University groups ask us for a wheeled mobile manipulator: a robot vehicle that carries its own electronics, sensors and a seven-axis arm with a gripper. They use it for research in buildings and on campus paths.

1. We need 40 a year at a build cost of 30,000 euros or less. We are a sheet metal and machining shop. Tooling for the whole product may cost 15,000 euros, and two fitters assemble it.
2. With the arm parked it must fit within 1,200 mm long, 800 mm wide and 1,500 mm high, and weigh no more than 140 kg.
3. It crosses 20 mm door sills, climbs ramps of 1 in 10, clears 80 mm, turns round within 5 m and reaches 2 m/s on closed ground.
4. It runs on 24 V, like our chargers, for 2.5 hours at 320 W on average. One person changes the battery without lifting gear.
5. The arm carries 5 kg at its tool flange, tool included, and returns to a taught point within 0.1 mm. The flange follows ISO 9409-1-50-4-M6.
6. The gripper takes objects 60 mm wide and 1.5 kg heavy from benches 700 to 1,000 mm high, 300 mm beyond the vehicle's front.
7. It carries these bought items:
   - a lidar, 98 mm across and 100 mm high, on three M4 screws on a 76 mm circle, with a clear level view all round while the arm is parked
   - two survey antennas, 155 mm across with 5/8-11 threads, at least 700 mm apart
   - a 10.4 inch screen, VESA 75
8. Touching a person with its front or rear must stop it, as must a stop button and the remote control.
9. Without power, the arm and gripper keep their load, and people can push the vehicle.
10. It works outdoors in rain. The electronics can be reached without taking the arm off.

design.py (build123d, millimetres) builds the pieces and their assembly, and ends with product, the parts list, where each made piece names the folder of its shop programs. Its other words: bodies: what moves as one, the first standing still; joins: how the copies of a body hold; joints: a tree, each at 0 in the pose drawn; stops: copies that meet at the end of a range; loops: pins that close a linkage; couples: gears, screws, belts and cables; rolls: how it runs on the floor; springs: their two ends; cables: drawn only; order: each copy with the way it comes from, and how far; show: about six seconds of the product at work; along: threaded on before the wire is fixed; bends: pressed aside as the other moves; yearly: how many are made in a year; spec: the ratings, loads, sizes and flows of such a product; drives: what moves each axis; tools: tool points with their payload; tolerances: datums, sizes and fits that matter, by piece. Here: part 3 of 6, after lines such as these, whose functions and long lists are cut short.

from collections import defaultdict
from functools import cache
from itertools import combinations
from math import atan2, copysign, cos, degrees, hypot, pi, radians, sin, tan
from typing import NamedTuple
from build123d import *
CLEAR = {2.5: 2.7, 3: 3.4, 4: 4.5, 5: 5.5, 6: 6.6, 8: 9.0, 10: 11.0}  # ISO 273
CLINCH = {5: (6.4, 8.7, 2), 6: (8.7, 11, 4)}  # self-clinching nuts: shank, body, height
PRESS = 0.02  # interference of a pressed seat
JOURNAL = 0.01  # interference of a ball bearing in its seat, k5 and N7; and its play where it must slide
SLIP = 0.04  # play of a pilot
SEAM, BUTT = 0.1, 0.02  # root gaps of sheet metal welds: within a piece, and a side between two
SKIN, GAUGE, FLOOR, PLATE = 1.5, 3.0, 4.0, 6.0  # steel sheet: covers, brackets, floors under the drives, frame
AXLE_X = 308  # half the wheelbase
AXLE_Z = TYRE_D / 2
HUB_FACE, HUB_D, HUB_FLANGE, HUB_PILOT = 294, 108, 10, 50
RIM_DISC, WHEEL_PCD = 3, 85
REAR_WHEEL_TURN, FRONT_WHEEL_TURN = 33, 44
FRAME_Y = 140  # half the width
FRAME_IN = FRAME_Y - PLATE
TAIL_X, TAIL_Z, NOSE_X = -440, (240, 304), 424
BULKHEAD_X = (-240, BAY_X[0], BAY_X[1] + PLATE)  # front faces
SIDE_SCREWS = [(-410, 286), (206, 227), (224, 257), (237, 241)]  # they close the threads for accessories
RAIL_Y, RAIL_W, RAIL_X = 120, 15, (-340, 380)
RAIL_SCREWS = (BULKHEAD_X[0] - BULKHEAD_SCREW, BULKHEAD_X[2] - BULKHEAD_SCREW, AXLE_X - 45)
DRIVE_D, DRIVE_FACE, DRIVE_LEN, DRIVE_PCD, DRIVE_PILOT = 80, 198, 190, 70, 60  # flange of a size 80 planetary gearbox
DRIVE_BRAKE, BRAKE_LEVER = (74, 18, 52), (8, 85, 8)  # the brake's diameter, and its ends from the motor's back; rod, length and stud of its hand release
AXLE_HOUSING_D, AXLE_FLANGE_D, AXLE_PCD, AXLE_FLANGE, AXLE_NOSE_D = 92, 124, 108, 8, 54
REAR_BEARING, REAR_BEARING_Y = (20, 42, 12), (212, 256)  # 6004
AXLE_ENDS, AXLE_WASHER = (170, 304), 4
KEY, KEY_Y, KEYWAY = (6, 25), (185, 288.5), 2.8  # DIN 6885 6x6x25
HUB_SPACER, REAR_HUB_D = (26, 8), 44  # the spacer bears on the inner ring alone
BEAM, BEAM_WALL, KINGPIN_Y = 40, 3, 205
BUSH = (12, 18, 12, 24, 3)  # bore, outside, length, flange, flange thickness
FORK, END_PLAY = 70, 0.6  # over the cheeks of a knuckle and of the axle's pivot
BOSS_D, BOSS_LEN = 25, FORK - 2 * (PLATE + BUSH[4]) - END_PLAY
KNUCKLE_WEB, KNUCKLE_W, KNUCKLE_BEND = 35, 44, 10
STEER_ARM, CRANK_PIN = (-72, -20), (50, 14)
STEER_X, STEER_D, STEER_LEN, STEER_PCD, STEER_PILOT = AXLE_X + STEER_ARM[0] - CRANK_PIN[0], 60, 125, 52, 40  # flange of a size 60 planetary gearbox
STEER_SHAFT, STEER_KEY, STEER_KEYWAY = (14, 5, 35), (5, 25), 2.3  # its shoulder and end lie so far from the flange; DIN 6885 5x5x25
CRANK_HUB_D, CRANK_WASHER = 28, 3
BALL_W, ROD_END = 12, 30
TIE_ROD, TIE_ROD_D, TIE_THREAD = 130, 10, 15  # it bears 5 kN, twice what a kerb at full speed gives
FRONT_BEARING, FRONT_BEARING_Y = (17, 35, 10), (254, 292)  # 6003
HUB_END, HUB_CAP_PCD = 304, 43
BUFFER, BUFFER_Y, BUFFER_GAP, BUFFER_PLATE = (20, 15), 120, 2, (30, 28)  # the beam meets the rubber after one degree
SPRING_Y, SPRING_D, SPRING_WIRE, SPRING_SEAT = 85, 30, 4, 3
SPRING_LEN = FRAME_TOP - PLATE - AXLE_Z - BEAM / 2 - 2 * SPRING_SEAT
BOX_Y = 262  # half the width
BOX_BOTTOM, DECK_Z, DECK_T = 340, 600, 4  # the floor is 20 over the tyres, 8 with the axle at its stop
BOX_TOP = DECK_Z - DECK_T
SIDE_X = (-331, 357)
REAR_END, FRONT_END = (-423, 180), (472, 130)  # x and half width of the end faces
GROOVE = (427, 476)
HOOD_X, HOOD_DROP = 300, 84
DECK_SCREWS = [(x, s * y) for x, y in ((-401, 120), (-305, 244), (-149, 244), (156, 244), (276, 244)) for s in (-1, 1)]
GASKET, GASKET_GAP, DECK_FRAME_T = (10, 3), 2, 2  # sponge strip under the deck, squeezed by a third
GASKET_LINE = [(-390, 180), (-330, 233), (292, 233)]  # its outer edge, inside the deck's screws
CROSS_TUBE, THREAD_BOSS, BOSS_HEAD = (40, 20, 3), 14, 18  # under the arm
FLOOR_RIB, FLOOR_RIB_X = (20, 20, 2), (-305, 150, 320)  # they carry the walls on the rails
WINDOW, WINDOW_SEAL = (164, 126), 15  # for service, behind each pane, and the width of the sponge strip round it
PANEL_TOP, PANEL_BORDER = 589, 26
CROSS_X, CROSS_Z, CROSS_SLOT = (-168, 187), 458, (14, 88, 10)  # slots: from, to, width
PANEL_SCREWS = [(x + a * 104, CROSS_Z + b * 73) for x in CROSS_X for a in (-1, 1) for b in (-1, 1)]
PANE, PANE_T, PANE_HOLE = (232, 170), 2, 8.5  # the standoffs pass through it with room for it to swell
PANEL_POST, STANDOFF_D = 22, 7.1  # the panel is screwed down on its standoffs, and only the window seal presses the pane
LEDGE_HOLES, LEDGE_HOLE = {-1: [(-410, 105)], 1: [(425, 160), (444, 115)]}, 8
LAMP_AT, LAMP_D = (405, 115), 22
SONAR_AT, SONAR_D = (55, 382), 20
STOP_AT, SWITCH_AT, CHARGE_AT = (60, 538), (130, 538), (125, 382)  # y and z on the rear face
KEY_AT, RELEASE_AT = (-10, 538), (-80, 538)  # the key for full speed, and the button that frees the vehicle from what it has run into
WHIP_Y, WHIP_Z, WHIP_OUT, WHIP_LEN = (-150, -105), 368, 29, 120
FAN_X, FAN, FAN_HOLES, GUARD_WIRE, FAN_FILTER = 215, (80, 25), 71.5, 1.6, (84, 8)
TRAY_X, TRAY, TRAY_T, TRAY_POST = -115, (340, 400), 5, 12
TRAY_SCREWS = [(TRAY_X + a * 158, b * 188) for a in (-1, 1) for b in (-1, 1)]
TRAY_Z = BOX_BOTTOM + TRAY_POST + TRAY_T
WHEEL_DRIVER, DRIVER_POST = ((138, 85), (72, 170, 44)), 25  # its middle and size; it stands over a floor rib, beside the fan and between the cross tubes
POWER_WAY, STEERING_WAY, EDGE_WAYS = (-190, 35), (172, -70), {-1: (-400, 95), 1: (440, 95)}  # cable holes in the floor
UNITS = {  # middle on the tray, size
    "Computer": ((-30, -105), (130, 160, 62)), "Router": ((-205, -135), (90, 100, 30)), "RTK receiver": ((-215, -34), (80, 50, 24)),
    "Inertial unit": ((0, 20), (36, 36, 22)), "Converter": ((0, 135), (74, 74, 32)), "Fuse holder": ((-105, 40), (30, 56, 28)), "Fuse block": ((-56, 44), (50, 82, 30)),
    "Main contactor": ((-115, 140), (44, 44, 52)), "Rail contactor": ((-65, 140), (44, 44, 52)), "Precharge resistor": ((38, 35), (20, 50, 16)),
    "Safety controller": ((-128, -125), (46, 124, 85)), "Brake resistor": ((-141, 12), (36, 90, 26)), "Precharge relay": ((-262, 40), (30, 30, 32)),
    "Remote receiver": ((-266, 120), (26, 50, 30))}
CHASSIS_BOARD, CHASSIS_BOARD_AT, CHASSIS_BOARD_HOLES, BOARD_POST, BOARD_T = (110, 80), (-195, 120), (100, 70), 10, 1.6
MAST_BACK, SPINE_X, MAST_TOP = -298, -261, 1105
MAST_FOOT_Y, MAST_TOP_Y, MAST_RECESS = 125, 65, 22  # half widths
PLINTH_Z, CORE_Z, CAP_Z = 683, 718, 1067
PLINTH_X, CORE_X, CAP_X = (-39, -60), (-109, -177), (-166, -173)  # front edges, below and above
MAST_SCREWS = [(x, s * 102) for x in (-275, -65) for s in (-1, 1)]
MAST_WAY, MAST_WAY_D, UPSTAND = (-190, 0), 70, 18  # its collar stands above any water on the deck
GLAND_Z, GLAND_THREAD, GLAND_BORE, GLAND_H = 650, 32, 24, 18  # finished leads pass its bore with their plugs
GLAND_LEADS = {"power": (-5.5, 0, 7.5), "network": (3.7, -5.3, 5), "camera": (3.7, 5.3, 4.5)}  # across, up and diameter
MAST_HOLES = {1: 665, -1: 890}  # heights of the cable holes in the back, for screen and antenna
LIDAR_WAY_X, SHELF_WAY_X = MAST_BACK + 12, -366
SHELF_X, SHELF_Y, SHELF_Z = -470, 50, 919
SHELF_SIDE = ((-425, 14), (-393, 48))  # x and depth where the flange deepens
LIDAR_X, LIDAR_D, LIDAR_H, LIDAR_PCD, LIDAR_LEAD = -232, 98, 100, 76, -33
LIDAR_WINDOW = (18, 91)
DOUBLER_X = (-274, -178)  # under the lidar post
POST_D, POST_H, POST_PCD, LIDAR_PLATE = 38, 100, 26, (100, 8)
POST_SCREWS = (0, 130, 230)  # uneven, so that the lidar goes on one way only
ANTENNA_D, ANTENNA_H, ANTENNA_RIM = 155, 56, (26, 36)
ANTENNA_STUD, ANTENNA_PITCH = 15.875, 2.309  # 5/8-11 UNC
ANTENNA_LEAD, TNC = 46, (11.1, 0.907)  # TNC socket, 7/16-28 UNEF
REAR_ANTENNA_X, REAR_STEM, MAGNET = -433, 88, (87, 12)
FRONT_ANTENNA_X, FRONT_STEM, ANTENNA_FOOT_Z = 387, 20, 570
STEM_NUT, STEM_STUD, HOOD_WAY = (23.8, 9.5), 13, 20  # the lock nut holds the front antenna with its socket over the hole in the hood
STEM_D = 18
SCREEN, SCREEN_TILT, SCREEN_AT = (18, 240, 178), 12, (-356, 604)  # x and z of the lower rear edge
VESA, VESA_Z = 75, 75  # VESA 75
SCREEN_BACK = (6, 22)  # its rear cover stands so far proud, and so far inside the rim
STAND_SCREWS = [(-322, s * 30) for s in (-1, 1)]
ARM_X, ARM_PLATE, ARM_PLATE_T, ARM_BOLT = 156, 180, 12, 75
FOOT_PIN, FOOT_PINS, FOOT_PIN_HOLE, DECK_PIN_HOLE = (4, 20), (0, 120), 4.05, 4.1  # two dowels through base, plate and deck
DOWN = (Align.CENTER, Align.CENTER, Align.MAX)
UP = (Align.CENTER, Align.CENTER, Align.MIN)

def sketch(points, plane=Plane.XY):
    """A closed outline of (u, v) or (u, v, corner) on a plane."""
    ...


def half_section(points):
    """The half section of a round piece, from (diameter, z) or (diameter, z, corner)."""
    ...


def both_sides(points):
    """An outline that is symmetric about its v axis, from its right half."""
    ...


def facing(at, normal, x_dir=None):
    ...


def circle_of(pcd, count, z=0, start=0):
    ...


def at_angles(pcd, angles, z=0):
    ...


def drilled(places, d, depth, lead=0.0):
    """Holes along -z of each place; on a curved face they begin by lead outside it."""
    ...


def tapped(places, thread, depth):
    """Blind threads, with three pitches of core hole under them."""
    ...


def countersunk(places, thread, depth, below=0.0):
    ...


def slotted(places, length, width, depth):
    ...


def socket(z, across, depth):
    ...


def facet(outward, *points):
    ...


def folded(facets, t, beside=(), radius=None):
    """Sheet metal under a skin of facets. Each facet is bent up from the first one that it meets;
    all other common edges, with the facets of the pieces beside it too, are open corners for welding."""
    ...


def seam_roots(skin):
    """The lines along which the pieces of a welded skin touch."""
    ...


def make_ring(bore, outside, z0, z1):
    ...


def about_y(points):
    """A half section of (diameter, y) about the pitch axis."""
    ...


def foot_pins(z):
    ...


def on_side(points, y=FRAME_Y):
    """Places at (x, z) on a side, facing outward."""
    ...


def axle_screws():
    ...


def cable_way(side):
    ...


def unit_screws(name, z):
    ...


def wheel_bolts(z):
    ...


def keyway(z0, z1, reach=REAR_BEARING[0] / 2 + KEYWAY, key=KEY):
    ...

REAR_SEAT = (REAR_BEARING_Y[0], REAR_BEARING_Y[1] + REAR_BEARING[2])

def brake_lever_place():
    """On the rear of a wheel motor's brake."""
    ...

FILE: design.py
def make_brake_lever():
    """Screwed into the brake's hand release once the drive is in the frame. Swung outward it latches the brake open, so that the vehicle can be pushed without power; its swing is not drawn"""
    d, length, stud = BRAKE_LEVER
    return make_panel_part([(0, -stud), (6, -stud, -0.6), (6, 0), (d, 0), (d, length - 22), (2 * d, length - 22, 3), (2 * d, length, 6), (0, length)])


def make_drive_output():
    with BuildPart() as hollow_shaft:
        add(make_ring(REAR_BEARING[0], 32, AXLE_ENDS[0] - 4, DRIVE_FACE + 2))
        keyway(AXLE_ENDS[0] - 4, DRIVE_FACE + 2)
    return hollow_shaft.part


REAR_HUB_END = AXLE_ENDS[1] + 1


REAR_HUB_START = REAR_SEAT[1] + HUB_SPACER[1]


def make_hub_spacer():
    return make_ring(REAR_BEARING[0], HUB_SPACER[0], REAR_SEAT[1], REAR_HUB_START)


def make_rear_hub():
    back = HUB_FACE - HUB_FLANGE
    with BuildPart() as hub:
        revolve(half_section([(REAR_BEARING[0], REAR_HUB_START, -0.5), (REAR_HUB_D, REAR_HUB_START, -1), (REAR_HUB_D, back, 2), (HUB_D, back, -1), (HUB_D, HUB_FACE, -0.5),
                              (HUB_PILOT, HUB_FACE), (HUB_PILOT, REAR_HUB_END, -1), (REAR_BEARING[0], REAR_HUB_END)]), Axis.Z)
        keyway(REAR_HUB_START, REAR_HUB_END)
        drilled(wheel_bolts(HUB_FACE), 8, HUB_FLANGE)
    return hub.part


def make_rear_hub_cap():
    z = HUB_FACE + RIM_DISC
    with BuildPart() as cap:
        revolve(half_section([(HUB_PILOT + 0.3, z, -0.5), (112, z), (112, z + 3, -1), (58, z + 3, 2), (58, z + 23, 3), (0, z + 23), (0, z + 21), (HUB_PILOT + 0.3, z + 21)]), Axis.Z)
        drilled(wheel_bolts(z + 3), CLEAR[8], 3)
    return cap.part


FRONT_SEAT = (FRONT_BEARING_Y[0], FRONT_BEARING_Y[1] + FRONT_BEARING[2])
WEB_Y = KINGPIN_Y + KNUCKLE_WEB


def make_stub_axle():
    d = FRONT_BEARING[0] - PRESS
    with BuildPart() as stub:
        revolve(half_section([(0, WEB_Y - PLATE), (15.9, WEB_Y - PLATE, -0.8), (15.9, WEB_Y), (22, WEB_Y), (22, FRONT_SEAT[0]), (d, FRONT_SEAT[0]), (d, FRONT_SEAT[1] - 0.5, -0.5),
                              (9.4, FRONT_SEAT[1] - 0.5), (9.4, FRONT_SEAT[1] + 2.5), (12, FRONT_SEAT[1] + 2.5), (12, FRONT_SEAT[1] + 19, -1.2), (0, FRONT_SEAT[1] + 19)]), Axis.Z)
    return stub.part


def make_front_hub():
    back, bore, start = HUB_FACE - HUB_FLANGE, FRONT_BEARING[1] - JOURNAL, FRONT_SEAT[0] - 3
    with BuildPart() as hub:
        revolve(half_section([(31, start), (46, start, -1), (46, back, 3), (HUB_D, back, -1), (HUB_D, HUB_FACE, -0.5), (HUB_PILOT, HUB_FACE), (HUB_PILOT, HUB_END, -0.5), (bore, HUB_END, -0.5), (bore, FRONT_SEAT[0]), (31, FRONT_SEAT[0])]), Axis.Z)
        drilled(wheel_bolts(HUB_FACE), 8, HUB_FLANGE)
        tapped(circle_of(HUB_CAP_PCD, 4, HUB_END, 15), 3, 7)
    return hub.part


def make_front_hub_cap():
    nose = FRONT_SEAT[1] + 0.1
    with BuildPart() as cap:
        revolve(half_section([(30, nose), (FRONT_BEARING[1] - 0.1, nose, -0.3), (FRONT_BEARING[1] - 0.1, HUB_END), (HUB_PILOT - 0.4, HUB_END), (HUB_PILOT - 0.4, HUB_END + 4, -0.5), (35, HUB_END + 4), (35, HUB_END + 21, 2),
                              (0, HUB_END + 21), (0, HUB_END + 19), (30, HUB_END + 19)]), Axis.Z)
        drilled(circle_of(HUB_CAP_PCD, 4, HUB_END + 4, 15), CLEAR[3], 4)
    return cap.part


def make_axle_beam():
    """About the middle of the axle."""
    with BuildPart() as beam:
        with BuildSketch(Plane.XZ):
            RectangleRounded(BEAM, BEAM, BEAM_WALL + 1)
            RectangleRounded(BEAM - 2 * BEAM_WALL, BEAM - 2 * BEAM_WALL, 1, mode=Mode.SUBTRACT)
        extrude(amount=KINGPIN_Y + 18, both=True)
        drilled([Pos(0, s * KINGPIN_Y, BEAM / 2) for s in (-1, 1)] + [facing((BEAM / 2, 0, 0), (1, 0, 0))], BOSS_D, BEAM)
        drilled([Pos(0, s * SPRING_Y, BEAM / 2) for s in (-1, 1)], 8.2, BEAM_WALL)
    return beam.part


def make_axle_boss():
    with BuildPart() as boss:
        revolve(half_section([(BUSH[1], -BOSS_LEN / 2, -0.5), (BOSS_D - 0.1, -BOSS_LEN / 2, -0.4), (BOSS_D - 0.1, BOSS_LEN / 2, -0.4), (BUSH[1], BOSS_LEN / 2, -0.5)]), Axis.Z)
    return boss.part


def make_bush():
    """z = 0 under the flange."""
    bore, outside, length, flange, thick = BUSH
    with BuildPart() as bush:
        revolve(half_section([(bore, thick), (flange, thick), (flange, 0), (outside + 2 * PRESS, 0), (outside + 2 * PRESS, thick - length, -0.4), (bore, thick - length)]), Axis.Z)
    return bush.part


def make_kingpin():
    """ISO 7379 shoulder screw; z = 0 under its head."""
    with BuildPart() as pin:
        revolve(half_section([(0, 9), (18, 9, -0.8), (18, 0), (BUSH[0] - SLIP, 0), (BUSH[0] - SLIP, -FORK + 0.1), (10, -FORK + 0.1), (10, -FORK - 16, -1), (0, -FORK - 16)]), Axis.Z)
        socket(9, 6, 5)
    return pin.part


def make_knuckle(side):
    """About the middle of the kingpin, with the steering arm on its lower cheek."""
    h, w, web = FORK / 2, KNUCKLE_W / 2, side * KNUCKLE_WEB
    x, y = STEER_ARM
    cheek = lambda z, points: facet((0, 0, z), (w, web, z), *[(u, side * v, z, *r) for u, v, *r in points], (-w, web, z))
    with BuildPart() as knuckle:
        add(folded([facet((0, side, 0), (-w, web, -h), (w, web, -h), (w, web, h), (-w, web, h)),
                    cheek(h, [(w, -16, 15), (-w, -16, 15)]),
                    cheek(-h, [(w, -16, 15), (x - 11, y - 13, 9), (x - 11, y + 9, 9), (-w, 10, 4)])], PLATE, radius=KNUCKLE_BEND))
        drilled([Pos(0, 0, h)], BUSH[0], FORK)
        drilled([facing((0, web, 0), (0, side, 0))], 16.1, PLATE)
        drilled([Pos(x, side * y, PLATE - h)], 6, PLATE)
    return knuckle.part


STEER_Z = AXLE_Z - BEAM / 2


def make_steering_bracket():
    r = STEER_D / 2 + 5
    with BuildPart() as bracket:
        extrude(sketch([(STEER_X - r, -r, r - 1), (AXLE_X + 10, -45, 4), (AXLE_X + 10, 45, 4), (STEER_X - r, r, r - 1)], Plane.XY.offset(STEER_Z)), FLOOR, dir=(0, 0, -1))
        drilled([Pos(STEER_X, 0, STEER_Z)], STEER_PILOT + 0.3, FLOOR)
        drilled([Pos(STEER_X, 0, STEER_Z) * at for at in circle_of(STEER_PCD, 4, 0, 45)], CLEAR[5], FLOOR)
    return bracket.part


def make_steering_case():
    with BuildPart() as case:
        revolve(half_section([(17.2, -3), (STEER_PILOT, -3), (STEER_PILOT, 0), (STEER_D, 0), (STEER_D, 52), (52, 52), (52, 57), (STEER_D - 3, 57), (STEER_D - 3, STEER_LEN, -3), (0, STEER_LEN), (0, 20.1), (17.2, 20.1)]), Axis.Z)
        drilled([at * Rot(180, 0, 0) for at in circle_of(STEER_PCD, 4, 0, 45)], 5, 10)
    return case.part


def make_steering_shaft():
    """With its key; z = 0 on the gear motor's flange."""
    d, shoulder, end = STEER_SHAFT
    with BuildPart() as shaft:
        revolve(half_section([(0, 20), (17, 20), (17, -shoulder), (d, -shoulder), (d, -end, -0.5), (0, -end)]), Axis.Z)
        with BuildSketch(Plane(origin=(d / 2 - 3, 0, -(shoulder + end) / 2), x_dir=(0, 0, 1), z_dir=(1, 0, 0))):
            SlotOverall(STEER_KEY[1], STEER_KEY[0])
        extrude(amount=STEER_KEY[0])
        drilled([Pos(0, 0, -end) * Rot(180, 0, 0)], 5, 12)
    return shaft.part


CRANK_HUB_Z = (-STEER_SHAFT[2] - 0.5, -STEER_SHAFT[1])


def make_crank_hub():
    (low, high), bore, outside = CRANK_HUB_Z, STEER_SHAFT[0], CRANK_HUB_D
    with BuildPart() as hub:
        revolve(half_section([(bore, low, -0.3), (outside, low, -0.5), (outside, high, -0.5), (bore, high, -0.3)]), Axis.Z)
        keyway(low, high, bore / 2 + STEER_KEYWAY, STEER_KEY)
    return hub.part


def make_steering_crank():
    (x, y), r = CRANK_PIN, CRANK_HUB_D / 2 + 7
    with BuildPart() as crank:
        extrude(sketch([(-r, -r, r - 2), (x + 10, -y - 11, 9), (x + 10, y + 11, 9), (-r, r, r - 2)]), PLATE, dir=(0, 0, 1))
        drilled([Pos(0, 0, PLATE)], CRANK_HUB_D + 0.1, PLATE)
        drilled([Pos(x, s * y, PLATE) for s in (-1, 1)], 6, PLATE)
    return crank.part


def make_rod_end():
    """About its ball, with the shank along +y."""
    with BuildPart() as eye:
        Cylinder(10, 6.75)
        revolve(about_y([(0, 7), (6.5, 7), (10, 14), (10, ROD_END), (0, ROD_END)]), Axis.Y)
        Sphere(6.4, mode=Mode.SUBTRACT)
        drilled([facing((0, ROD_END, 0), (0, 1, 0))], 6, 13)
    return eye.part


def tie_threads():
    """Where the thread at each end of a tie rod begins and ends."""
    return [(-TIE_ROD / 2, TIE_THREAD - TIE_ROD / 2), (TIE_ROD / 2 - TIE_THREAD, TIE_ROD / 2)]


def make_tie_rod():
    """About its middle; each thread ends in a relief."""
    end, root = TIE_ROD / 2, TIE_ROD / 2 - TIE_THREAD
    half = [(0, end), (6, end, -0.7), (6, root), (4.6, root), (4.6, root - 2), (TIE_ROD_D, root - 2, -0.5)]
    with BuildPart() as rod:
        revolve(half_section(half + [(d, -z, *corner) for d, z, *corner in half[::-1]]), Axis.Z)
    return rod.part


def make_rod_ball():
    with BuildPart() as ball:
        Sphere(6.35)
        Cylinder(4.5, BALL_W)
        Box(20, 20, BALL_W, mode=Mode.INTERSECT)
        Hole(3)
    return ball.part


def make_spring_seat():
    with BuildPart() as seat:
        revolve(half_section([(0, -3), (8, -3, -0.5), (8, 0), (SPRING_D + 2, 0), (SPRING_D + 2, SPRING_SEAT), (SPRING_D - 2 * SPRING_WIRE - 0.6, SPRING_SEAT), (SPRING_D - 2 * SPRING_WIRE - 0.6, 11, -1.5), (0, 11)]), Axis.Z)
    return seat.part


def make_axle_spring():
    return make_ring(SPRING_D - 2 * SPRING_WIRE, SPRING_D, 0, SPRING_LEN)


# ================================================================ equipment box, welded
HOOD_SLOPE = HOOD_DROP / (FRONT_END[0] - HOOD_X)
hood_z = lambda x: DECK_Z - (x - HOOD_X) * HOOD_SLOPE
CROSS_TUBE_X = (ARM_X - ARM_BOLT, ARM_X + ARM_BOLT)


def end_plan(end):
    """The four corners of a bevelled end, seen from above."""
    x, (tip, w) = SIDE_X[end > 0], FRONT_END if end > 0 else REAR_END
    return [(x, -BOX_Y), (tip, -w), (tip, w), (x, BOX_Y)]


def end_walls(end, low, high):
    """End face and the two bevels; high gives the height at each x."""
    plan = end_plan(end)
    return [facet((end, 0, 0), (*a, low), (*b, low), (*b, high(b[0])), (*a, high(a[0]))) for a, b in (plan[1:3], plan[0:2], plan[2:4])]


def level(plan, z, up):
    return facet((0, 0, up), *[(*p, z) for p in plan])


def lower_end_facets(end):
    return end_walls(end, BOX_BOTTOM, lambda _: GROOVE[0]) + [level(end_plan(end), GROOVE[0], 1)]


def groove_facets(end):
    x = SIDE_X[end > 0]
    return [level(end_plan(end), GROOVE[1], -1), facet((end, 0, 0), (x, -BOX_Y, GROOVE[0]), (x, BOX_Y, GROOVE[0]), (x, BOX_Y, GROOVE[1]), (x, -BOX_Y, GROOVE[1]))]


def upper_end_facets(end):
    if end < 0:
        return end_walls(end, GROOVE[1], lambda _: BOX_TOP)
    plan = [(HOOD_X, -BOX_Y), *end_plan(1), (HOOD_X, BOX_Y)]
    return [facet((0, 0, 1), *[(x, y, hood_z(x)) for x, y in plan])] + end_walls(end, GROOVE[1], hood_z)


def tub_facets():
    x0, x1 = SIDE_X
    wall = [(x0, BOX_BOTTOM), (x1, BOX_BOTTOM), (x1, hood_z(x1)), (HOOD_X + DECK_T / HOOD_SLOPE, BOX_TOP), (x0, BOX_TOP)]
    return [level(end_plan(1) + end_plan(-1)[::-1], BOX_BOTTOM, -1)] + [facet((0, s, 0), *[(x, s * BOX_Y, z) for x, z in wall]) for s in (-1, 1)]


BOX_SKIN = {"tub": tub_facets(), **{(name, end): facets(end) for name, facets in (("lower", lower_end_facets), ("groove", groove_facets), ("upper", upper_end_facets)) for end in (-1, 1)}}
BOX_ROOTS = seam_roots(BOX_SKIN)


def skin_piece(skin, key, covers=()):
    """covers: the pieces whose edges butt against its inside."""
    return folded(skin[key], SKIN, [f for other, facets in skin.items() if other not in (key, *covers) for f in facets])


def on_end(end, points):
    """Places at (y, z) on an end face, facing outward."""
    return [facing(((FRONT_END if end > 0 else REAR_END)[0], y, z), (end, 0, 0), (0, end, 0)) for y, z in points]


def sonar_places(end):
    return on_end(end, [(s * SONAR_AT[0], SONAR_AT[1]) for s in (-1, 1)])


def lamp_places():
    return [facing((LAMP_AT[0], s * LAMP_AT[1], hood_z(LAMP_AT[0])), (HOOD_SLOPE, 0, 1)) for s in (-1, 1)]


def pane_places(y):
    return on_side([(x, CROSS_Z) for x in CROSS_X], y)


def ledge_places(end):
    return [Pos(x, s * y, GROOVE[0]) for x, y in LEDGE_HOLES[end] for s in (-1, 1)]


def hood_way():
    x = FRONT_ANTENNA_X - ANTENNA_LEAD
    return facing((x, 0, hood_z(x)), (HOOD_SLOPE, 0, 1), (1, 0, -HOOD_SLOPE))


def fan_screws(z):
    return [Pos(FAN_X + a * FAN_HOLES / 2, b * FAN_HOLES / 2, z) for a in (-1, 1) for b in (-1, 1)]


def floor_ways():
    """Places and diameters of the floor's cable holes."""
    return [(Pos(x, y, BOX_BOTTOM) * Rot(180, 0, 0), d) for (x, y), d in ((POWER_WAY, 56), (STEERING_WAY, 16), (EDGE_WAYS[-1], 8), (EDGE_WAYS[1], 8))]


def tray_posts(z):
    return [Pos(x, y, z) for x, y in TRAY_SCREWS]


def make_box_tub():
    floor = BOX_BOTTOM + SKIN
    with BuildPart() as tub:
        add(skin_piece(BOX_SKIN, "tub", [("groove", -1), ("groove", 1)]))
        drilled([Pos(x, s * RAIL_Y, floor) for x in RAIL_SCREWS for s in (-1, 1)], CLEAR[6] + 0.4, SKIN)
        drilled(tray_posts(floor) + unit_screws("Wheel driver", SKIN - DRIVER_POST), STANDOFF_D, SKIN)
        for at, d in floor_ways():
            drilled([at], d, SKIN)
        drilled(fan_screws(floor), CLEAR[4], SKIN)
        slotted([Pos(FAN_X, y, floor) for y in range(-27, 28, 9)], 58, 5, SKIN)
        for s in (-1, 1):
            drilled(on_side(PANEL_SCREWS, s * BOX_Y), STANDOFF_D, SKIN)
            with BuildSketch(*[Plane(at) for at in pane_places(s * BOX_Y)]):
                RectangleRounded(*WINDOW, 15)
            extrude(amount=-SKIN, mode=Mode.SUBTRACT)
    return tub.part


def make_lower_end(end):
    with BuildPart() as shell:
        add(skin_piece(BOX_SKIN, ("lower", end)))
        drilled(ledge_places(end), LEDGE_HOLE, SKIN)
        drilled(sonar_places(end), SONAR_D + 0.4, SKIN)
        if end < 0:
            drilled(on_end(end, [(y, WHIP_Z) for y in WHIP_Y]), 8.4, SKIN)
            drilled(on_end(end, [CHARGE_AT]), 20.4, SKIN)
    return shell.part


def make_groove_liner(end):
    with BuildPart() as liner:
        add(skin_piece(BOX_SKIN, ("groove", end)))
        slotted([facing((SIDE_X[end > 0], y, GROOVE[0] + 20), (end, 0, 0), (0, 0, 1)) for y in range(-90, 91, 15)], 24, 5, SKIN)  # air outlets
    return liner.part


def make_upper_end(end):
    with BuildPart() as shell:
        add(skin_piece(BOX_SKIN, ("upper", end)))
        if end < 0:
            drilled(on_end(end, [STOP_AT, SWITCH_AT, KEY_AT, RELEASE_AT]), 22.4, SKIN)
        else:
            drilled(lamp_places(), LAMP_D + 0.4, SKIN)
            drilled([hood_way()], HOOD_WAY, SKIN)
    return shell.part


def box_section(size, reach):
    """A hollow section along y."""
    w, h, wall = size
    with BuildSketch(Plane.XZ, mode=Mode.PRIVATE) as section:
        RectangleRounded(w, h, wall + 1)
        RectangleRounded(w - 2 * wall, h - 2 * wall, 1, mode=Mode.SUBTRACT)
    extrude(section.sketch, reach, both=True)


def make_cross_tube():
    with BuildPart() as tube:
        box_section(CROSS_TUBE, BOX_Y - SKIN - SEAM)
        drilled([Pos(0, s * ARM_BOLT, CROSS_TUBE[1] / 2) for s in (-1, 1)], THREAD_BOSS, CROSS_TUBE[1])
    return tube.part


DECK_FRAME_Z = BOX_TOP - GASKET_GAP
THREAD_BOSSES = DECK_SCREWS + [(x, s * ARM_BOLT) for x in CROSS_TUBE_X for s in (-1, 1)]


def make_thread_boss():
    """z = 0 under the deck. Its thread is blind and it is welded all round, so no water follows the screw; its head limits the gasket's squeeze."""
    d, length = THREAD_BOSS - 0.1, GASKET_GAP + DECK_FRAME_T + CROSS_TUBE[1]
    with BuildPart() as boss:
        revolve(half_section([(0, 0), (BOSS_HEAD, 0, -0.3), (BOSS_HEAD, -GASKET_GAP), (d, -GASKET_GAP), (d, -length, -0.5), (0, -length)]), Axis.Z)
        tapped([Pos(0, 0, 0)], 6, 12)
    return boss.part


def gasket_outline(inset):
    return offset(sketch([(x, y, 25) for x, y in GASKET_LINE] + [(x, -y, 25) for x, y in GASKET_LINE[::-1]]), -inset, mode=Mode.PRIVATE)


def make_deck_frame():
    """Welded all round to walls and hood. It carries the gasket, and is the gutter under the joint between deck and hood; z = 0 on its top."""
    nose = HOOD_X + (DECK_Z - SKIN * hypot(1, HOOD_SLOPE) - DECK_FRAME_Z) / HOOD_SLOPE + SKIN
    with BuildPart() as frame:
        with BuildSketch():
            add(sketch([(nose, BOX_Y), *end_plan(-1)[::-1], (nose, -BOX_Y)]))
            offset(amount=-SKIN - SEAM, kind=Kind.INTERSECTION)
            add(gasket_outline(GASKET[0] + 3), mode=Mode.SUBTRACT)
            with Locations(*[(x, 0) for x in CROSS_TUBE_X]):
                Rectangle(CROSS_TUBE[0], 2 * GASKET_LINE[-1][1])
        extrude(amount=DECK_FRAME_T, dir=(0, 0, -1))
        drilled([Pos(x, y, 0) for x, y in THREAD_BOSSES], THREAD_BOSS, DECK_FRAME_T)
    return frame.part


def make_deck_gasket():
    with BuildPart() as gasket:
        with BuildSketch():
            add(gasket_outline(0))
            add(gasket_outline(GASKET[0]), mode=Mode.SUBTRACT)
        extrude(amount=GASKET[1], dir=(0, 0, 1))
    return gasket.part


def make_window_seal():
    """As it sits between wall and pane, squeezed by a quarter."""
    width, height = WINDOW_SEAL, PANE_Y - BOX_Y + 0.3
    with BuildPart() as seal:
        with BuildSketch():
            RectangleRounded(WINDOW[0] + 2 * width, WINDOW[1] + 2 * width, 15 + width)
            RectangleRounded(*WINDOW, 15, mode=Mode.SUBTRACT)
        extrude(amount=height)
    return seal.part


def make_deck_collar():
    d = MAST_WAY_D - 0.2
    return make_panel_part([(d - 4, -DECK_T, 0.9), (d, -DECK_T), (d, 0), (d + 10, 0), (d + 10, 2), (d, 2), (d, UPSTAND), (d - 4, UPSTAND, 0.9)])


def make_floor_rib():
    with BuildPart() as rib:
        box_section(FLOOR_RIB, BOX_Y - 2 * SKIN - SEAM)
    return rib.part


def make_antenna_foot():
    rear, front, z = HOOD_X + (DECK_Z - ANTENNA_FOOT_Z + GAUGE) / HOOD_SLOPE + 0.3, FRONT_ANTENNA_X + 18, ANTENNA_FOOT_Z
    low = hood_z(front - GAUGE) + SEAM
    with BuildPart() as foot:
        add(folded([facet((0, 0, 1), (rear, -15, z), (front, -15, z), (front, 15, z), (rear, 15, z)), facet((1, 0, 0), (front, -15, z), (front, 15, z), (front, 15, low), (front, -15, low))], GAUGE))
        drilled([Pos(FRONT_ANTENNA_X, 0, z)], CLINCH[6][0], GAUGE)
    return foot.part

def make_deck():
    with BuildPart() as deck:
        extrude(sketch([(x, y, 2) for x, y in end_plan(-1) + [(HOOD_X - 1, BOX_Y), (HOOD_X - 1, -BOX_Y)]], Plane.XY.offset(BOX_TOP)), DECK_T, dir=(0, 0, 1))
        top = lambda points: [Pos(x, y, DECK_Z) for x, y in points]
        drilled(top(THREAD_BOSSES), CLEAR[6] + 0.4, DECK_T)
        drilled([Pos(ARM_X, 0, 0) * at for at in foot_pins(DECK_Z)], DECK_PIN_HOLE, DECK_T)
        drilled(top(MAST_SCREWS), CLEAR[6], DECK_T)
        drilled(top(STAND_SCREWS), CLEAR[5], DECK_T)
        drilled(top([MAST_WAY]), MAST_WAY_D, DECK_T)
    return deck.part


PANEL_FACE_Y = BOX_Y + PANEL_POST
PANE_Y = PANEL_FACE_Y - SKIN - PANE_T


def make_side_panel(side):
    (x0, x1), b, foot = SIDE_X, PANEL_BORDER, BOX_Y + 1.3
    corner, drop = x1 - 49, 49 * HOOD_SLOPE
    lean = b * hypot(1, HOOD_SLOPE)
    outer = [(x0, BOX_BOTTOM), (x1, BOX_BOTTOM), (x1, PANEL_TOP - drop), (corner, PANEL_TOP), (x0, PANEL_TOP)]
    inner = [(x0 + b, BOX_BOTTOM + b), (x1 - b, BOX_BOTTOM + b), (x1 - b, PANEL_TOP - drop + b * HOOD_SLOPE - lean), (corner - (lean - b) / HOOD_SLOPE, PANEL_TOP - b), (x0 + b, PANEL_TOP - b)]
    near, far = [(x, side * PANEL_FACE_Y, z) for x, z in inner], [(x, side * foot, z) for x, z in outer]
    start, end, width = CROSS_SLOT
    with BuildPart() as panel:
        add(folded([facet((0, side, 0), *near)] + [facet((0, side, 0), near[k - 1], near[k], far[k], far[k - 1]) for k in range(5)], SKIN))
        slotted([at * arm for at in pane_places(side * PANEL_FACE_Y) for arm in circle_of(start + end, 4, 0, 45)], end - start, width, SKIN)
        drilled(on_side(PANEL_SCREWS, side * PANEL_FACE_Y), CLEAR[4] + 0.5, SKIN)
    return panel.part


def make_pane():
    with BuildPart() as pane:
        with BuildSketch():
            RectangleRounded(*PANE, 6)
        extrude(amount=PANE_T)
        drilled([Pos(x - CROSS_X[0], z - CROSS_Z, PANE_T) for x, z in PANEL_SCREWS[:4]], PANE_HOLE, PANE_T)
    return pane.part


def board_posts(z):
    return [Pos(CHASSIS_BOARD_AT[0] + a * CHASSIS_BOARD_HOLES[0] / 2, CHASSIS_BOARD_AT[1] + b * CHASSIS_BOARD_HOLES[1] / 2, z) for a in (-1, 1) for b in (-1, 1)]


def make_tray():
    with BuildPart() as tray:
        with BuildSketch(Plane.XY.offset(TRAY_Z)):
            with Locations((TRAY_X, 0)):
                RectangleRounded(*TRAY, 8)
        extrude(amount=-TRAY_T)
        drilled(tray_posts(TRAY_Z), CLEAR[4] + 0.5, TRAY_T)
        drilled([at for name in UNITS for at in unit_screws(name, 0)], 4, TRAY_T)
        drilled(board_posts(TRAY_Z), 3, TRAY_T)
        drilled([Pos(*POWER_WAY, TRAY_Z)], 56, TRAY_T)
    return tray.part


def make_chassis_board():
    with BuildPart() as board:
        with BuildSketch():
            RectangleRounded(*CHASSIS_BOARD, 3)
            with GridLocations(*CHASSIS_BOARD_HOLES, 2, 2):
                Circle(1.6, mode=Mode.SUBTRACT)
        extrude(amount=BOARD_T)
    return board.part


def make_fan():
    side, height = FAN
    with BuildPart() as fan:
        with BuildSketch():
            RectangleRounded(side, side, 4)
            Circle(side / 2 - 2, mode=Mode.SUBTRACT)
            Circle(16)
        extrude(amount=height)
        Box(side - 1, 4, 3, align=UP)
        Box(4, side - 1, 3, align=UP)
        with Locations(*[at * Rot(35, 0, 0) for at in circle_of(51, 7, 14)]):
            Box(21, 20, 1)
        drilled([Pos(-FAN_X, 0, 0) * at for at in fan_screws(height)], 4, height)
    return fan.part


def make_fan_guard():
    with BuildPart() as guard:
        with BuildSketch():
            for r in range(37, 8, -7):
                Circle(r + GUARD_WIRE / 2)
                Circle(r - GUARD_WIRE / 2, mode=Mode.SUBTRACT)
            for angle in (45, -45):
                Rectangle(hypot(FAN_HOLES, FAN_HOLES), GUARD_WIRE, rotation=angle)
            with GridLocations(FAN_HOLES, FAN_HOLES, 2, 2):
                Circle(CLEAR[4] / 2 + GUARD_WIRE)
                Circle(CLEAR[4] / 2, mode=Mode.SUBTRACT)
        extrude(amount=GUARD_WIRE)
    return guard.part


def make_fan_filter():
    """z = 0 on the floor. The mat behind its grille is not drawn"""
    side, height = FAN_FILTER
    with BuildPart() as cassette:
        with BuildSketch():
            RectangleRounded(side, side, 5)
        extrude(amount=height)
        slotted([Pos(0, y, height) for y in range(-27, 28, 9)], 58, 7, height)
        drilled([Pos(-FAN_X, 0, 0) * at for at in fan_screws(height)], CLEAR[4], height)
    return cassette.part


def make_panel_part(profile):
    """A bought round fitting; z = 0 on the panel's outer face."""
    with BuildPart() as fitting:
        revolve(half_section(profile), Axis.Z)
    return fitting.part


STOP_BUTTON = [(0, -45), (19, -45), (19, -16), (22, -16), (22, 0), (30, 0), (30, 9), (20, 9), (20, 17), (40, 17), (40, 30, 7), (0, 30)]
MAIN_SWITCH = [(0, -50), (19, -50), (19, -16), (22, -16), (22, 0), (30, 0), (30, 10, -1), (22, 10), (20, 26, 2), (0, 26)]
CHARGE_SOCKET = [(0, -22), (17, -22), (17, -14), (20, -14), (20, 0), (27, 0), (27, 4), (23, 4), (23, 14, 1), (0, 14)]
KEY_SWITCH = [(0, -45), (19, -45), (19, -16), (22, -16), (22, 0), (30, 0), (30, 9, -1), (19, 9), (19, 12, -0.5), (0, 12)]
RELEASE_BUTTON = [(0, -45), (19, -45), (19, -16), (22, -16), (22, 0), (30, 0), (30, 11, -1), (24, 11), (24, 9), (0, 9)]
GLAND = [(GLAND_BORE, -10), (GLAND_THREAD, -10, -0.7), (GLAND_THREAD, 0), (40, 0), (40, 5), (34, 5), (34, 7), (38, 7), (38, GLAND_H - 2, 3), (GLAND_BORE, GLAND_H)]
SONAR = [(0, -18), (SONAR_D, -18), (SONAR_D, 0), (SONAR_D + 4, 0), (SONAR_D + 3, 2, 0.8), (0, 2)]
LAMP = [(0, -16), (LAMP_D, -16), (LAMP_D, 0), (LAMP_D + 8, 0), (LAMP_D + 7, 4, 1.5), (0, 4)]


def make_gland_insert():
    """Slit from its rim to each hole, and put round the cables after they are threaded. The gland squeezes the slits shut, so they are not drawn"""
    with BuildPart() as insert:
        Cylinder(GLAND_BORE / 2 + 0.2, GLAND_H - 1, align=UP)
        for x, y, d in GLAND_LEADS.values():
            drilled([Pos(x, y, GLAND_H)], d, GLAND_H)
    return insert.part


def make_whip(out, length, stud):
    """z = 0 on the panel, y up. Angled aerial and panel socket are one piece"""
    with BuildPart() as whip:
        revolve(half_section([(0, -stud), (8, -stud), (8, 0), (11, 0), (11, 6), (9, 6), (9, out + 5, 2), (0, out + 5)]), Axis.Z)
        with Locations(facing((0, 0, out - 1), (0, 1, 0))):
            Cone(4, 2.8, length, align=UP)
    return whip.part


# ================================================================ mast, welded
mast_y = lambda z: MAST_FOOT_Y - (z - DECK_Z) * (MAST_FOOT_Y - MAST_TOP_Y) / (MAST_TOP - DECK_Z)
outer_at = lambda side, x, z: (x, side * mast_y(z), z)
core_at = lambda side, x, z: (x, side * (mast_y(z) - MAST_RECESS), z)
PLINTH_LEAN = (PLINTH_X[0] - PLINTH_X[1]) / (PLINTH_Z - DECK_Z)


def mast_half_facets(s):
    low = DECK_Z + 0.2  # the inner edge of the leaning sheet rests on the deck
    frame = [(MAST_BACK, low), (PLINTH_X[0] - (low - DECK_Z) * PLINTH_LEAN, low), (PLINTH_X[1], PLINTH_Z), (SPINE_X, PLINTH_Z), (SPINE_X, CAP_Z), (CAP_X[0], CAP_Z), (CAP_X[1], MAST_TOP), (MAST_BACK, MAST_TOP)]
    return [facet((0, s, 0), *[outer_at(s, x, z) for x, z in frame]),
            facet((-1, 0, 0), outer_at(s, MAST_BACK, low), outer_at(s, MAST_BACK, MAST_TOP), (MAST_BACK, 0, MAST_TOP), (MAST_BACK, 0, low))]


def bridge(outward, at_a, a, at_b, b):
    """The facet between two edges that cross the mast."""
    return facet(outward, at_a(-1, *a), at_a(1, *a), at_b(1, *b), at_b(-1, *b))


def mast_skin():
    back, foot, head = SPINE_X + 7, (CORE_X[0], CORE_Z), (CORE_X[1], CAP_Z)
    knee = (PLINTH_X[1], PLINTH_Z)
    return {
        -1: mast_half_facets(-1), 1: mast_half_facets(1),
        "core": [bridge((1, 0, 0), core_at, foot, core_at, head)]
        + [facet((0, s, 0), core_at(s, *foot), core_at(s, *head), core_at(s, back, CAP_Z), core_at(s, back, CORE_Z)) for s in (-1, 1)]
        + [facet((1, 0, 0), core_at(s, back, CORE_Z), core_at(s, back, CAP_Z), outer_at(s, SPINE_X, CAP_Z), outer_at(s, SPINE_X, PLINTH_Z)) for s in (-1, 1)],
        "plinth": [bridge((1, 0, 1), outer_at, knee, core_at, foot), bridge((1, 0, 0), outer_at, (PLINTH_X[0] - 0.4 * PLINTH_LEAN, DECK_Z + 0.4), outer_at, knee)]
        + [facet((0, s, 1), outer_at(s, *knee), core_at(s, *foot), core_at(s, back, CORE_Z), outer_at(s, SPINE_X, PLINTH_Z)) for s in (-1, 1)],
        "cap": [bridge((0, 0, 1), outer_at, (MAST_BACK, MAST_TOP), outer_at, (CAP_X[1], MAST_TOP)), bridge((1, 0, 0), outer_at, (CAP_X[1], MAST_TOP), outer_at, (CAP_X[0], CAP_Z))]}


MAST_SKIN = mast_skin()


def mast_hole(side):
    return facing((MAST_BACK, side * 24, MAST_HOLES[side]), (-1, 0, 0))


def make_mast_half(side):
    with BuildPart() as half:
        add(skin_piece(MAST_SKIN, side))
        drilled([mast_hole(side)], 16, SKIN)
    return half.part


def make_mast_core():
    with BuildPart() as core:
        add(skin_piece(MAST_SKIN, "core"))
    return core.part


def gland_place():
    return facing((PLINTH_X[0] - PLINTH_LEAN * (GLAND_Z - DECK_Z), 0, GLAND_Z), (1, 0, PLINTH_LEAN), (0, 1, 0))


def make_mast_plinth():
    with BuildPart() as plinth:
        add(skin_piece(MAST_SKIN, "plinth"))
        drilled([gland_place()], GLAND_THREAD + 0.4, SKIN)
    return plinth.part


def post_screws(z):
    return [Pos(LIDAR_X, 0, 0) * at for at in at_angles(POST_PCD, POST_SCREWS, z)]


def make_mast_cap():
    with BuildPart() as cap:
        add(skin_piece(MAST_SKIN, "cap"))
        drilled(post_screws(MAST_TOP), CLEAR[4], SKIN)
        drilled([Pos(LIDAR_WAY_X, 0, MAST_TOP)], 12, SKIN)
    return cap.part


def make_lidar_doubler():
    top = MAST_TOP - SKIN
    w = mast_y(top) - SKIN - 0.4
    with BuildPart() as doubler:
        extrude(sketch([(DOUBLER_X[0], -w, 3), (DOUBLER_X[1], -w, 3), (DOUBLER_X[1], w, 3), (DOUBLER_X[0], w, 3)], Plane.XY.offset(top)), GAUGE, dir=(0, 0, -1))
        drilled(post_screws(top), CLEAR[4] + 0.5, GAUGE)
    return doubler.part


def make_mast_foot():
    w, x0, x1 = mast_y(DECK_Z + GAUGE) - SKIN - SEAM, MAST_BACK + SKIN + SEAM, PLINTH_X[0] - GAUGE * PLINTH_LEAN - SKIN * hypot(1, PLINTH_LEAN) - BUTT
    with BuildPart() as foot:
        extrude(sketch([(x0, -w, -4), (x1, -w, -4), (x1, w, -4), (x0, w, -4)], Plane.XY.offset(DECK_Z)), GAUGE, dir=(0, 0, 1))
        extrude(sketch([(x0 + 28, -w + 36, 12), (x1 - 28, -w + 36, 12), (x1 - 28, w - 36, 12), (x0 + 28, w - 36, 12)], Plane.XY.offset(DECK_Z)), GAUGE, dir=(0, 0, 1), mode=Mode.SUBTRACT)
        drilled([Pos(x, y, DECK_Z + GAUGE) for x, y in MAST_SCREWS], CLINCH[6][0], GAUGE)
    return foot.part


def make_shelf():
    root, (knee, deep) = MAST_BACK - SEAM, SHELF_SIDE
    flange = [(root, 0), (SHELF_X, 0), (SHELF_X, knee[1]), knee, deep, (root, deep[1])]
    with BuildPart() as shelf:
        add(folded([level([(SHELF_X, -SHELF_Y), (root, -SHELF_Y), (root, SHELF_Y), (SHELF_X, SHELF_Y)], SHELF_Z, 1)]
                   + [facet((0, s, 0), *[(x, s * SHELF_Y, SHELF_Z - depth) for x, depth in flange]) for s in (-1, 1)]
                   + [facet((-1, 0, 0), *[(SHELF_X, s * SHELF_Y, SHELF_Z - depth) for s, depth in ((-1, 0), (1, 0), (1, knee[1]), (-1, knee[1]))])], SKIN))
        for s in (-1, 1):
            slotted([at * Rot(0, 0, s * 62) for at in on_side([(x, SHELF_Z - 25) for x in range(-386, -331, 9)], s * SHELF_Y)], 24, 3.5, SKIN)
        drilled([Pos(SHELF_WAY_X, 0, SHELF_Z)], 12, SKIN)
    return shelf.part


def make_lidar_post():
    with BuildPart() as post:
        add(make_ring(14, POST_D, 0, POST_H))
        tapped(at_angles(POST_PCD, POST_SCREWS, POST_H) + [at * Rot(180, 0, 0) for at in at_angles(POST_PCD, POST_SCREWS)], 4, 10)
    return post.part


def lidar_screws(z):
    return [at * Rot(180, 0, 0) for at in circle_of(LIDAR_PCD, 3, z)]


def make_lidar_plate():
    d, t = LIDAR_PLATE
    with BuildPart() as plate:
        Cylinder(d / 2, t, align=UP)
        countersunk(at_angles(POST_PCD, POST_SCREWS, t), 4, t, 0.3)
        drilled(lidar_screws(0), CLEAR[4], t)
        drilled([Pos(LIDAR_LEAD, 0, t)], 14, t)
    return plate.part


def make_lidar_base():
    with BuildPart() as base:
        revolve(half_section([(0, 0), (LIDAR_D, 0, -1), (LIDAR_D, LIDAR_WINDOW[0]), (0, LIDAR_WINDOW[0])]), Axis.Z)
        drilled(lidar_screws(0), 4, 8)
    return base.part


def make_lidar_window():
    return make_panel_part([(0, LIDAR_WINDOW[0]), (LIDAR_D - 1, LIDAR_WINDOW[0]), (LIDAR_D - 1, LIDAR_WINDOW[1]), (0, LIDAR_WINDOW[1])])


def make_lidar_lid():
    return make_panel_part([(0, LIDAR_WINDOW[1]), (LIDAR_D, LIDAR_WINDOW[1]), (LIDAR_D, LIDAR_H, 5), (0, LIDAR_H)])


def make_antenna_base():
    low = ANTENNA_RIM[0]
    with BuildPart() as base:
        revolve(half_section([(0, 14), (ANTENNA_STUD, 14), (ANTENNA_STUD, 0), (52, 0, 4), (84, 18, 3), (ANTENNA_D - 16, low - 2), (ANTENNA_D - 8, low), (0, low)]), Axis.Z)
        with Locations((ANTENNA_LEAD, 0, 22)):
            Cylinder(TNC[0] / 2, 14, align=DOWN)
    return base.part


def make_antenna_rim():
    low, high = ANTENNA_RIM
    return make_panel_part([(ANTENNA_D - 14, low), (ANTENNA_D, low, 3.5), (ANTENNA_D, high, 3.5), (ANTENNA_D - 14, high)])


def make_radome():
    low, high = ANTENNA_RIM
    return make_panel_part([(0, low), (ANTENNA_D - 14, low), (ANTENNA_D - 14, high + 1), (70, ANTENNA_H, 90), (0, ANTENNA_H)])


def make_antenna_plug():
    return make_panel_part([(0, 0), (TNC[0], 0), (TNC[0], 6), (14, 6), (14, -10), (10, -10), (10, -36), (6, -46), (0, -46)])


def stem_thread(length, nut):
    """Where the upper thread begins and ends; under a lock nut it reaches one turn further down."""
    return length - STEM_NUT[1] - 2.5 if nut else length + 4, length + STEM_STUD


def make_antenna_stem(length, nut=False):
    """M6 stud below, 5/8-11 stud above; length reaches to the antenna."""
    start, end = stem_thread(length, nut)
    with BuildPart() as stem:
        revolve(half_section([(0, -8), (6, -8, -0.7), (6, -1.8), (4.5, -1.8), (4.5, 0), (STEM_D, 0, -0.4), (STEM_D, start - 4, -0.4), (12.5, start - 4), (12.5, start),
                              (ANTENNA_STUD, start), (ANTENNA_STUD, end, -1.5), (0, end)]), Axis.Z)
    return stem.part


def make_magnet_base():
    d, h = MAGNET
    return make_panel_part([(0, 0), (d, 0), (d, 6, 2), (34, 8), (26, h), (6, h), (6, 2), (0, 2)])


def screen_frame():
    """At the middle of the screen's lower rear edge: z up its back, x away from the viewer."""
    return Pos(SCREEN_AT[0], 0, SCREEN_AT[1]) * Rot(0, SCREEN_TILT, 0)


def vesa_places(x):
    return [facing((x, a * VESA / 2, VESA_Z + b * VESA / 2), (1, 0, 0)) for a in (-1, 1) for b in (-1, 1)]


def make_screen():
    t, w, h = SCREEN
    with BuildPart() as screen:
        extrude(sketch(both_sides([(w / 2, 0, 5), (w / 2, h, 5)]), Plane.YZ), t, dir=(-1, 0, 0))
        extrude(sketch(both_sides([(w / 2 - 9, 16), (w / 2 - 9, h - 9)]), Plane.YZ.offset(-t)), 1, dir=(1, 0, 0), mode=Mode.SUBTRACT)
        with BuildSketch(Plane.YZ):
            with Locations((0, h / 2)):
                Rectangle(w, h)
                RectangleRounded(w - 2 * SCREEN_BACK[1], h - 2 * SCREEN_BACK[1], 8, mode=Mode.SUBTRACT)
        extrude(amount=-SCREEN_BACK[0], mode=Mode.SUBTRACT)
        drilled(vesa_places(0), 4, 7)
    return screen.part


def make_screen_stand():
    at = lambda y, z, *r: (*(screen_frame() * Pos(0, y, z)).position, *r)
    low, w, toe = (DECK_Z - SCREEN_AT[1]) / cos(radians(SCREEN_TILT)), VESA / 2 + 11, MAST_BACK - 8
    with BuildPart() as stand:
        add(folded([facet((-1, 0, 0), at(-w, low), at(w, low), at(w, VESA_Z + w, 8), at(-w, VESA_Z + w, 8)),
                    facet((0, 0, -1), at(-w, low), at(w, low), (toe, w, DECK_Z, 6), (toe, -w, DECK_Z, 6))], GAUGE))
        drilled([screen_frame() * hole for hole in vesa_places(GAUGE)], CLEAR[4], GAUGE)
        drilled([Pos(x, y, DECK_Z + GAUGE) for x, y in STAND_SCREWS], CLINCH[5][0], GAUGE)
    return stand.part


# ================================================================ where everything sits, what joins it, and in which order it goes in
PLACES, BODIES, JOINS = defaultdict(list), {"chassis": []}, []
JOINTS, LOOPS, COUPLES, DRIVES = [], [], [], []
X, Y, Z = Vector(1, 0, 0), Vector(0, 1, 0), Vector(0, 0, 1)
HERE = Location()
SIDES = {-1: "right", 1: "left"}
xyz = lambda v: [round(c, 8) for c in v]
spot = lambda at, *p: (at * Pos(*p)).position if p else at.position
axis_of = lambda at: at.z_axis.direction
flipped = lambda places: [at * Rot(180, 0, 0) for at in places]


def place(piece, body, *spots):
    """Sets copies of a piece on a body, and gives their names."""
    names = [f"{piece}-{len(PLACES[piece]) + k + 1}" for k in range(len(spots))]
    PLACES[piece] += spots
    BODIES.setdefault(body, []).extend(names)
    return names


def put(names, way=None, travel=60):
    return [{"put": names, **({"from": xyz(way), "travel": travel} if way is not None else {})}]


def fit(piece, body, spots, travel=60, way=1):
    """Sets copies and the steps that bring each in along its own z; those that come the same way share a step."""
    steps = {}
    for name, at in zip(place(piece, body, *spots), spots):
        steps.setdefault(tuple(c + 0.0 for c in xyz(axis_of(at) * way)), []).append(name)
    return [step for direction, names in steps.items() for step in put(names, direction, travel)]


def screw_name(kind, d, length, lock="thread lock"):
    """The vehicle shakes, so every screw is locked; next to acrylic, ABS or polycarbonate, which liquid lock cracks, by a nylon patch."""
    return f"{kind} screw M{d}x{length} with {lock}"


def screws(kind, d, length, body, spots, **lock):
    return fit(screw_name(kind, d, length, **lock), body, spots, length + 2)


def last(piece, count=1):
    return [f"{piece}-{k + 1}" for k in range(len(PLACES[piece]))][-count:]


def join(how, these, those):
    JOINS.extend([a, b, how] for a in these for b in those)


def group(name, steps, way, travel):
    return [{"group": name, "steps": steps}] + put(["@" + name], way, travel)


def hinge(name, on, moves, at, axis, **more):
    JOINTS.append({"name": name, "type": "hinge", "on": on, "moves": moves, "at": xyz(at), "axis": xyz(axis), **more})


def bearing(kind, at, inner_body, outer_body):
    return place(f"Bearing {kind} inner ring", inner_body, at) + place(f"Bearing {kind} outer ring", outer_body, at)


# ---------------------------------------------------------------- frame
def frame():
    belly = place("Belly plate", "chassis", HERE)
    bulkheads = place("Bulkhead", "chassis", Pos(BULKHEAD_X[0], 0, 0), Pos(BULKHEAD_X[1] - PLATE, 0, 0) * Rot(0, 0, 180), Pos(BULKHEAD_X[2], 0, 0))
    sides = place("Frame side", "chassis", Pos(0, -FRAME_Y, 0), Pos(0, FRAME_IN, 0))
    deck = place("Spring deck", "chassis", HERE)
    pivots = place("Pivot plate", "chassis", Pos(AXLE_X - FORK / 2 + PLATE, 0, 0) * Rot(0, 0, 180), Pos(AXLE_X + FORK / 2 - PLATE, 0, 0))
    tail = place("Tail plate", "chassis", Pos(TAIL_X + 8, 0, 0))
    join("weld", sides, belly + bulkheads + deck + pivots + tail)
    join("weld", belly, bulkheads)
    join("weld", deck, pivots)
    steps = put(sides[:1]) + put(belly, Y, 280) + put(bulkheads, Z, 130) + put(pivots, Y, 280) + put(deck, Z, 40) + put(tail, -X, 30) + put(sides[1:], Y, 30)
    seats = [Pos(AXLE_X, s * BUFFER_Y, AXLE_Z + BEAM / 2 + BUFFER_GAP + BUFFER[1]) * Rot(0, 0, 90 - 90 * s) for s in SIDES]
    steps += fit("Buffer plate", "chassis", seats, 50, -1) + fit("Rubber buffer", "chassis", seats, 50, -1)
    for side, plate in zip(sides, last("Buffer plate", 2)):
        join("weld", [side], [plate])
    steps += screws("Button", 5, 8, "chassis", [p for s in SIDES for p in on_side(SIDE_SCREWS, s * FRAME_Y)])
    for k, side in ((0, -1), (0, 1), (1, -1)):
        steps += fit("Edge trim", "chassis", [PLACES["Bulkhead"][k] * cable_way(side)], 10)
        join("glue", last("Edge trim"), bulkheads[k:k + 1])
    return steps


def wheel_frame(end, side):
    return Pos(end * AXLE_X, 0, AXLE_Z) * Rot(-90 * side, 0, 0)


def wheel(body, at):
    return put(place("Tyre", body, at) + place("Rim", body, at), axis_of(at), 140)


def rear_corner(side):
    at, body = wheel_frame(-1, side), f"{SIDES[side]} rear wheel"
    out, turned = axis_of(at), at * Rot(0, 0, REAR_WHEEL_TURN)
    housing, axle = place("Axle housing", "chassis", at), place("Rear axle", body, turned)
    inner, outer = (bearing(6004, at * Pos(0, 0, y), body, "chassis") for y in REAR_BEARING_Y)
    keys = place("Parallel key", body, *[turned * Pos(0, 0, y) for y in KEY_Y])
    drive = place("Wheel gear motor", "chassis", at) + place("Wheel gear motor output", body, turned)
    join("press", axle, [inner[0], outer[0]] + keys)
    join("press", housing, [inner[1], outer[1]])
    shaft = put(axle) + put(inner, -out, 60) + put(outer, out, 50) + fit("Hub spacer", body, [at], 45) + put(keys, turned.x_axis.direction, 10)
    clip = place("Circlip", "chassis", at * Pos(0, 0, REAR_SEAT[1] + 0.05))
    join("snap", clip, housing)
    unit = put(housing) + group(body + " shaft", shaft, out, 110) + put(clip, out, 40) + put(drive, -out, 70) + screws("Cap", 6, 16, "chassis", [at * p for p in circle_of(DRIVE_PCD, 4, DRIVE_FACE + 8)])
    steps = group(body + " drive", unit, out, 140) + screws("Cap", 6, 16, "chassis", on_side(axle_screws(), side * (FRAME_Y + AXLE_FLANGE)))
    steps += fit("Brake lever", "chassis", [at * brake_lever_place()], 12)
    steps += fit("Rear hub", body, [turned]) + fit("Axle washer", body, [at * Pos(0, 0, REAR_HUB_END)], 10) + screws("Cap", 8, 20, body, [at * Pos(0, 0, REAR_HUB_END + AXLE_WASHER)])
    steps += wheel(body, turned) + fit("Rear hub cap", body, [turned]) + fit("Wheel bolt with thread lock", body, [turned * p for p in wheel_bolts(HUB_FACE + RIM_DISC + 3)], 20)
    hinge(body, "chassis", body, spot(at, 0, 0, REAR_SEAT[0]), Y)
    DRIVES.append({"joint": body, "by": drive, "rated": 20, "peak": 50, "speed": 900, "brake": True})
    return steps


def bushed_boss(at):
    """The steps that weld a boss into the beam, and those that press its bushes in."""
    weld = fit("Axle boss", "front axle", [at])
    join("weld", last("Axle boss"), ["Axle beam-1"])
    bushes = fit("Flanged bush", "front axle", [at * turn * Pos(0, 0, BOSS_LEN / 2) for turn in (HERE, Rot(180, 0, 0))], 15)
    join("press", last("Axle boss"), last("Flanged bush", 2))
    return weld, bushes
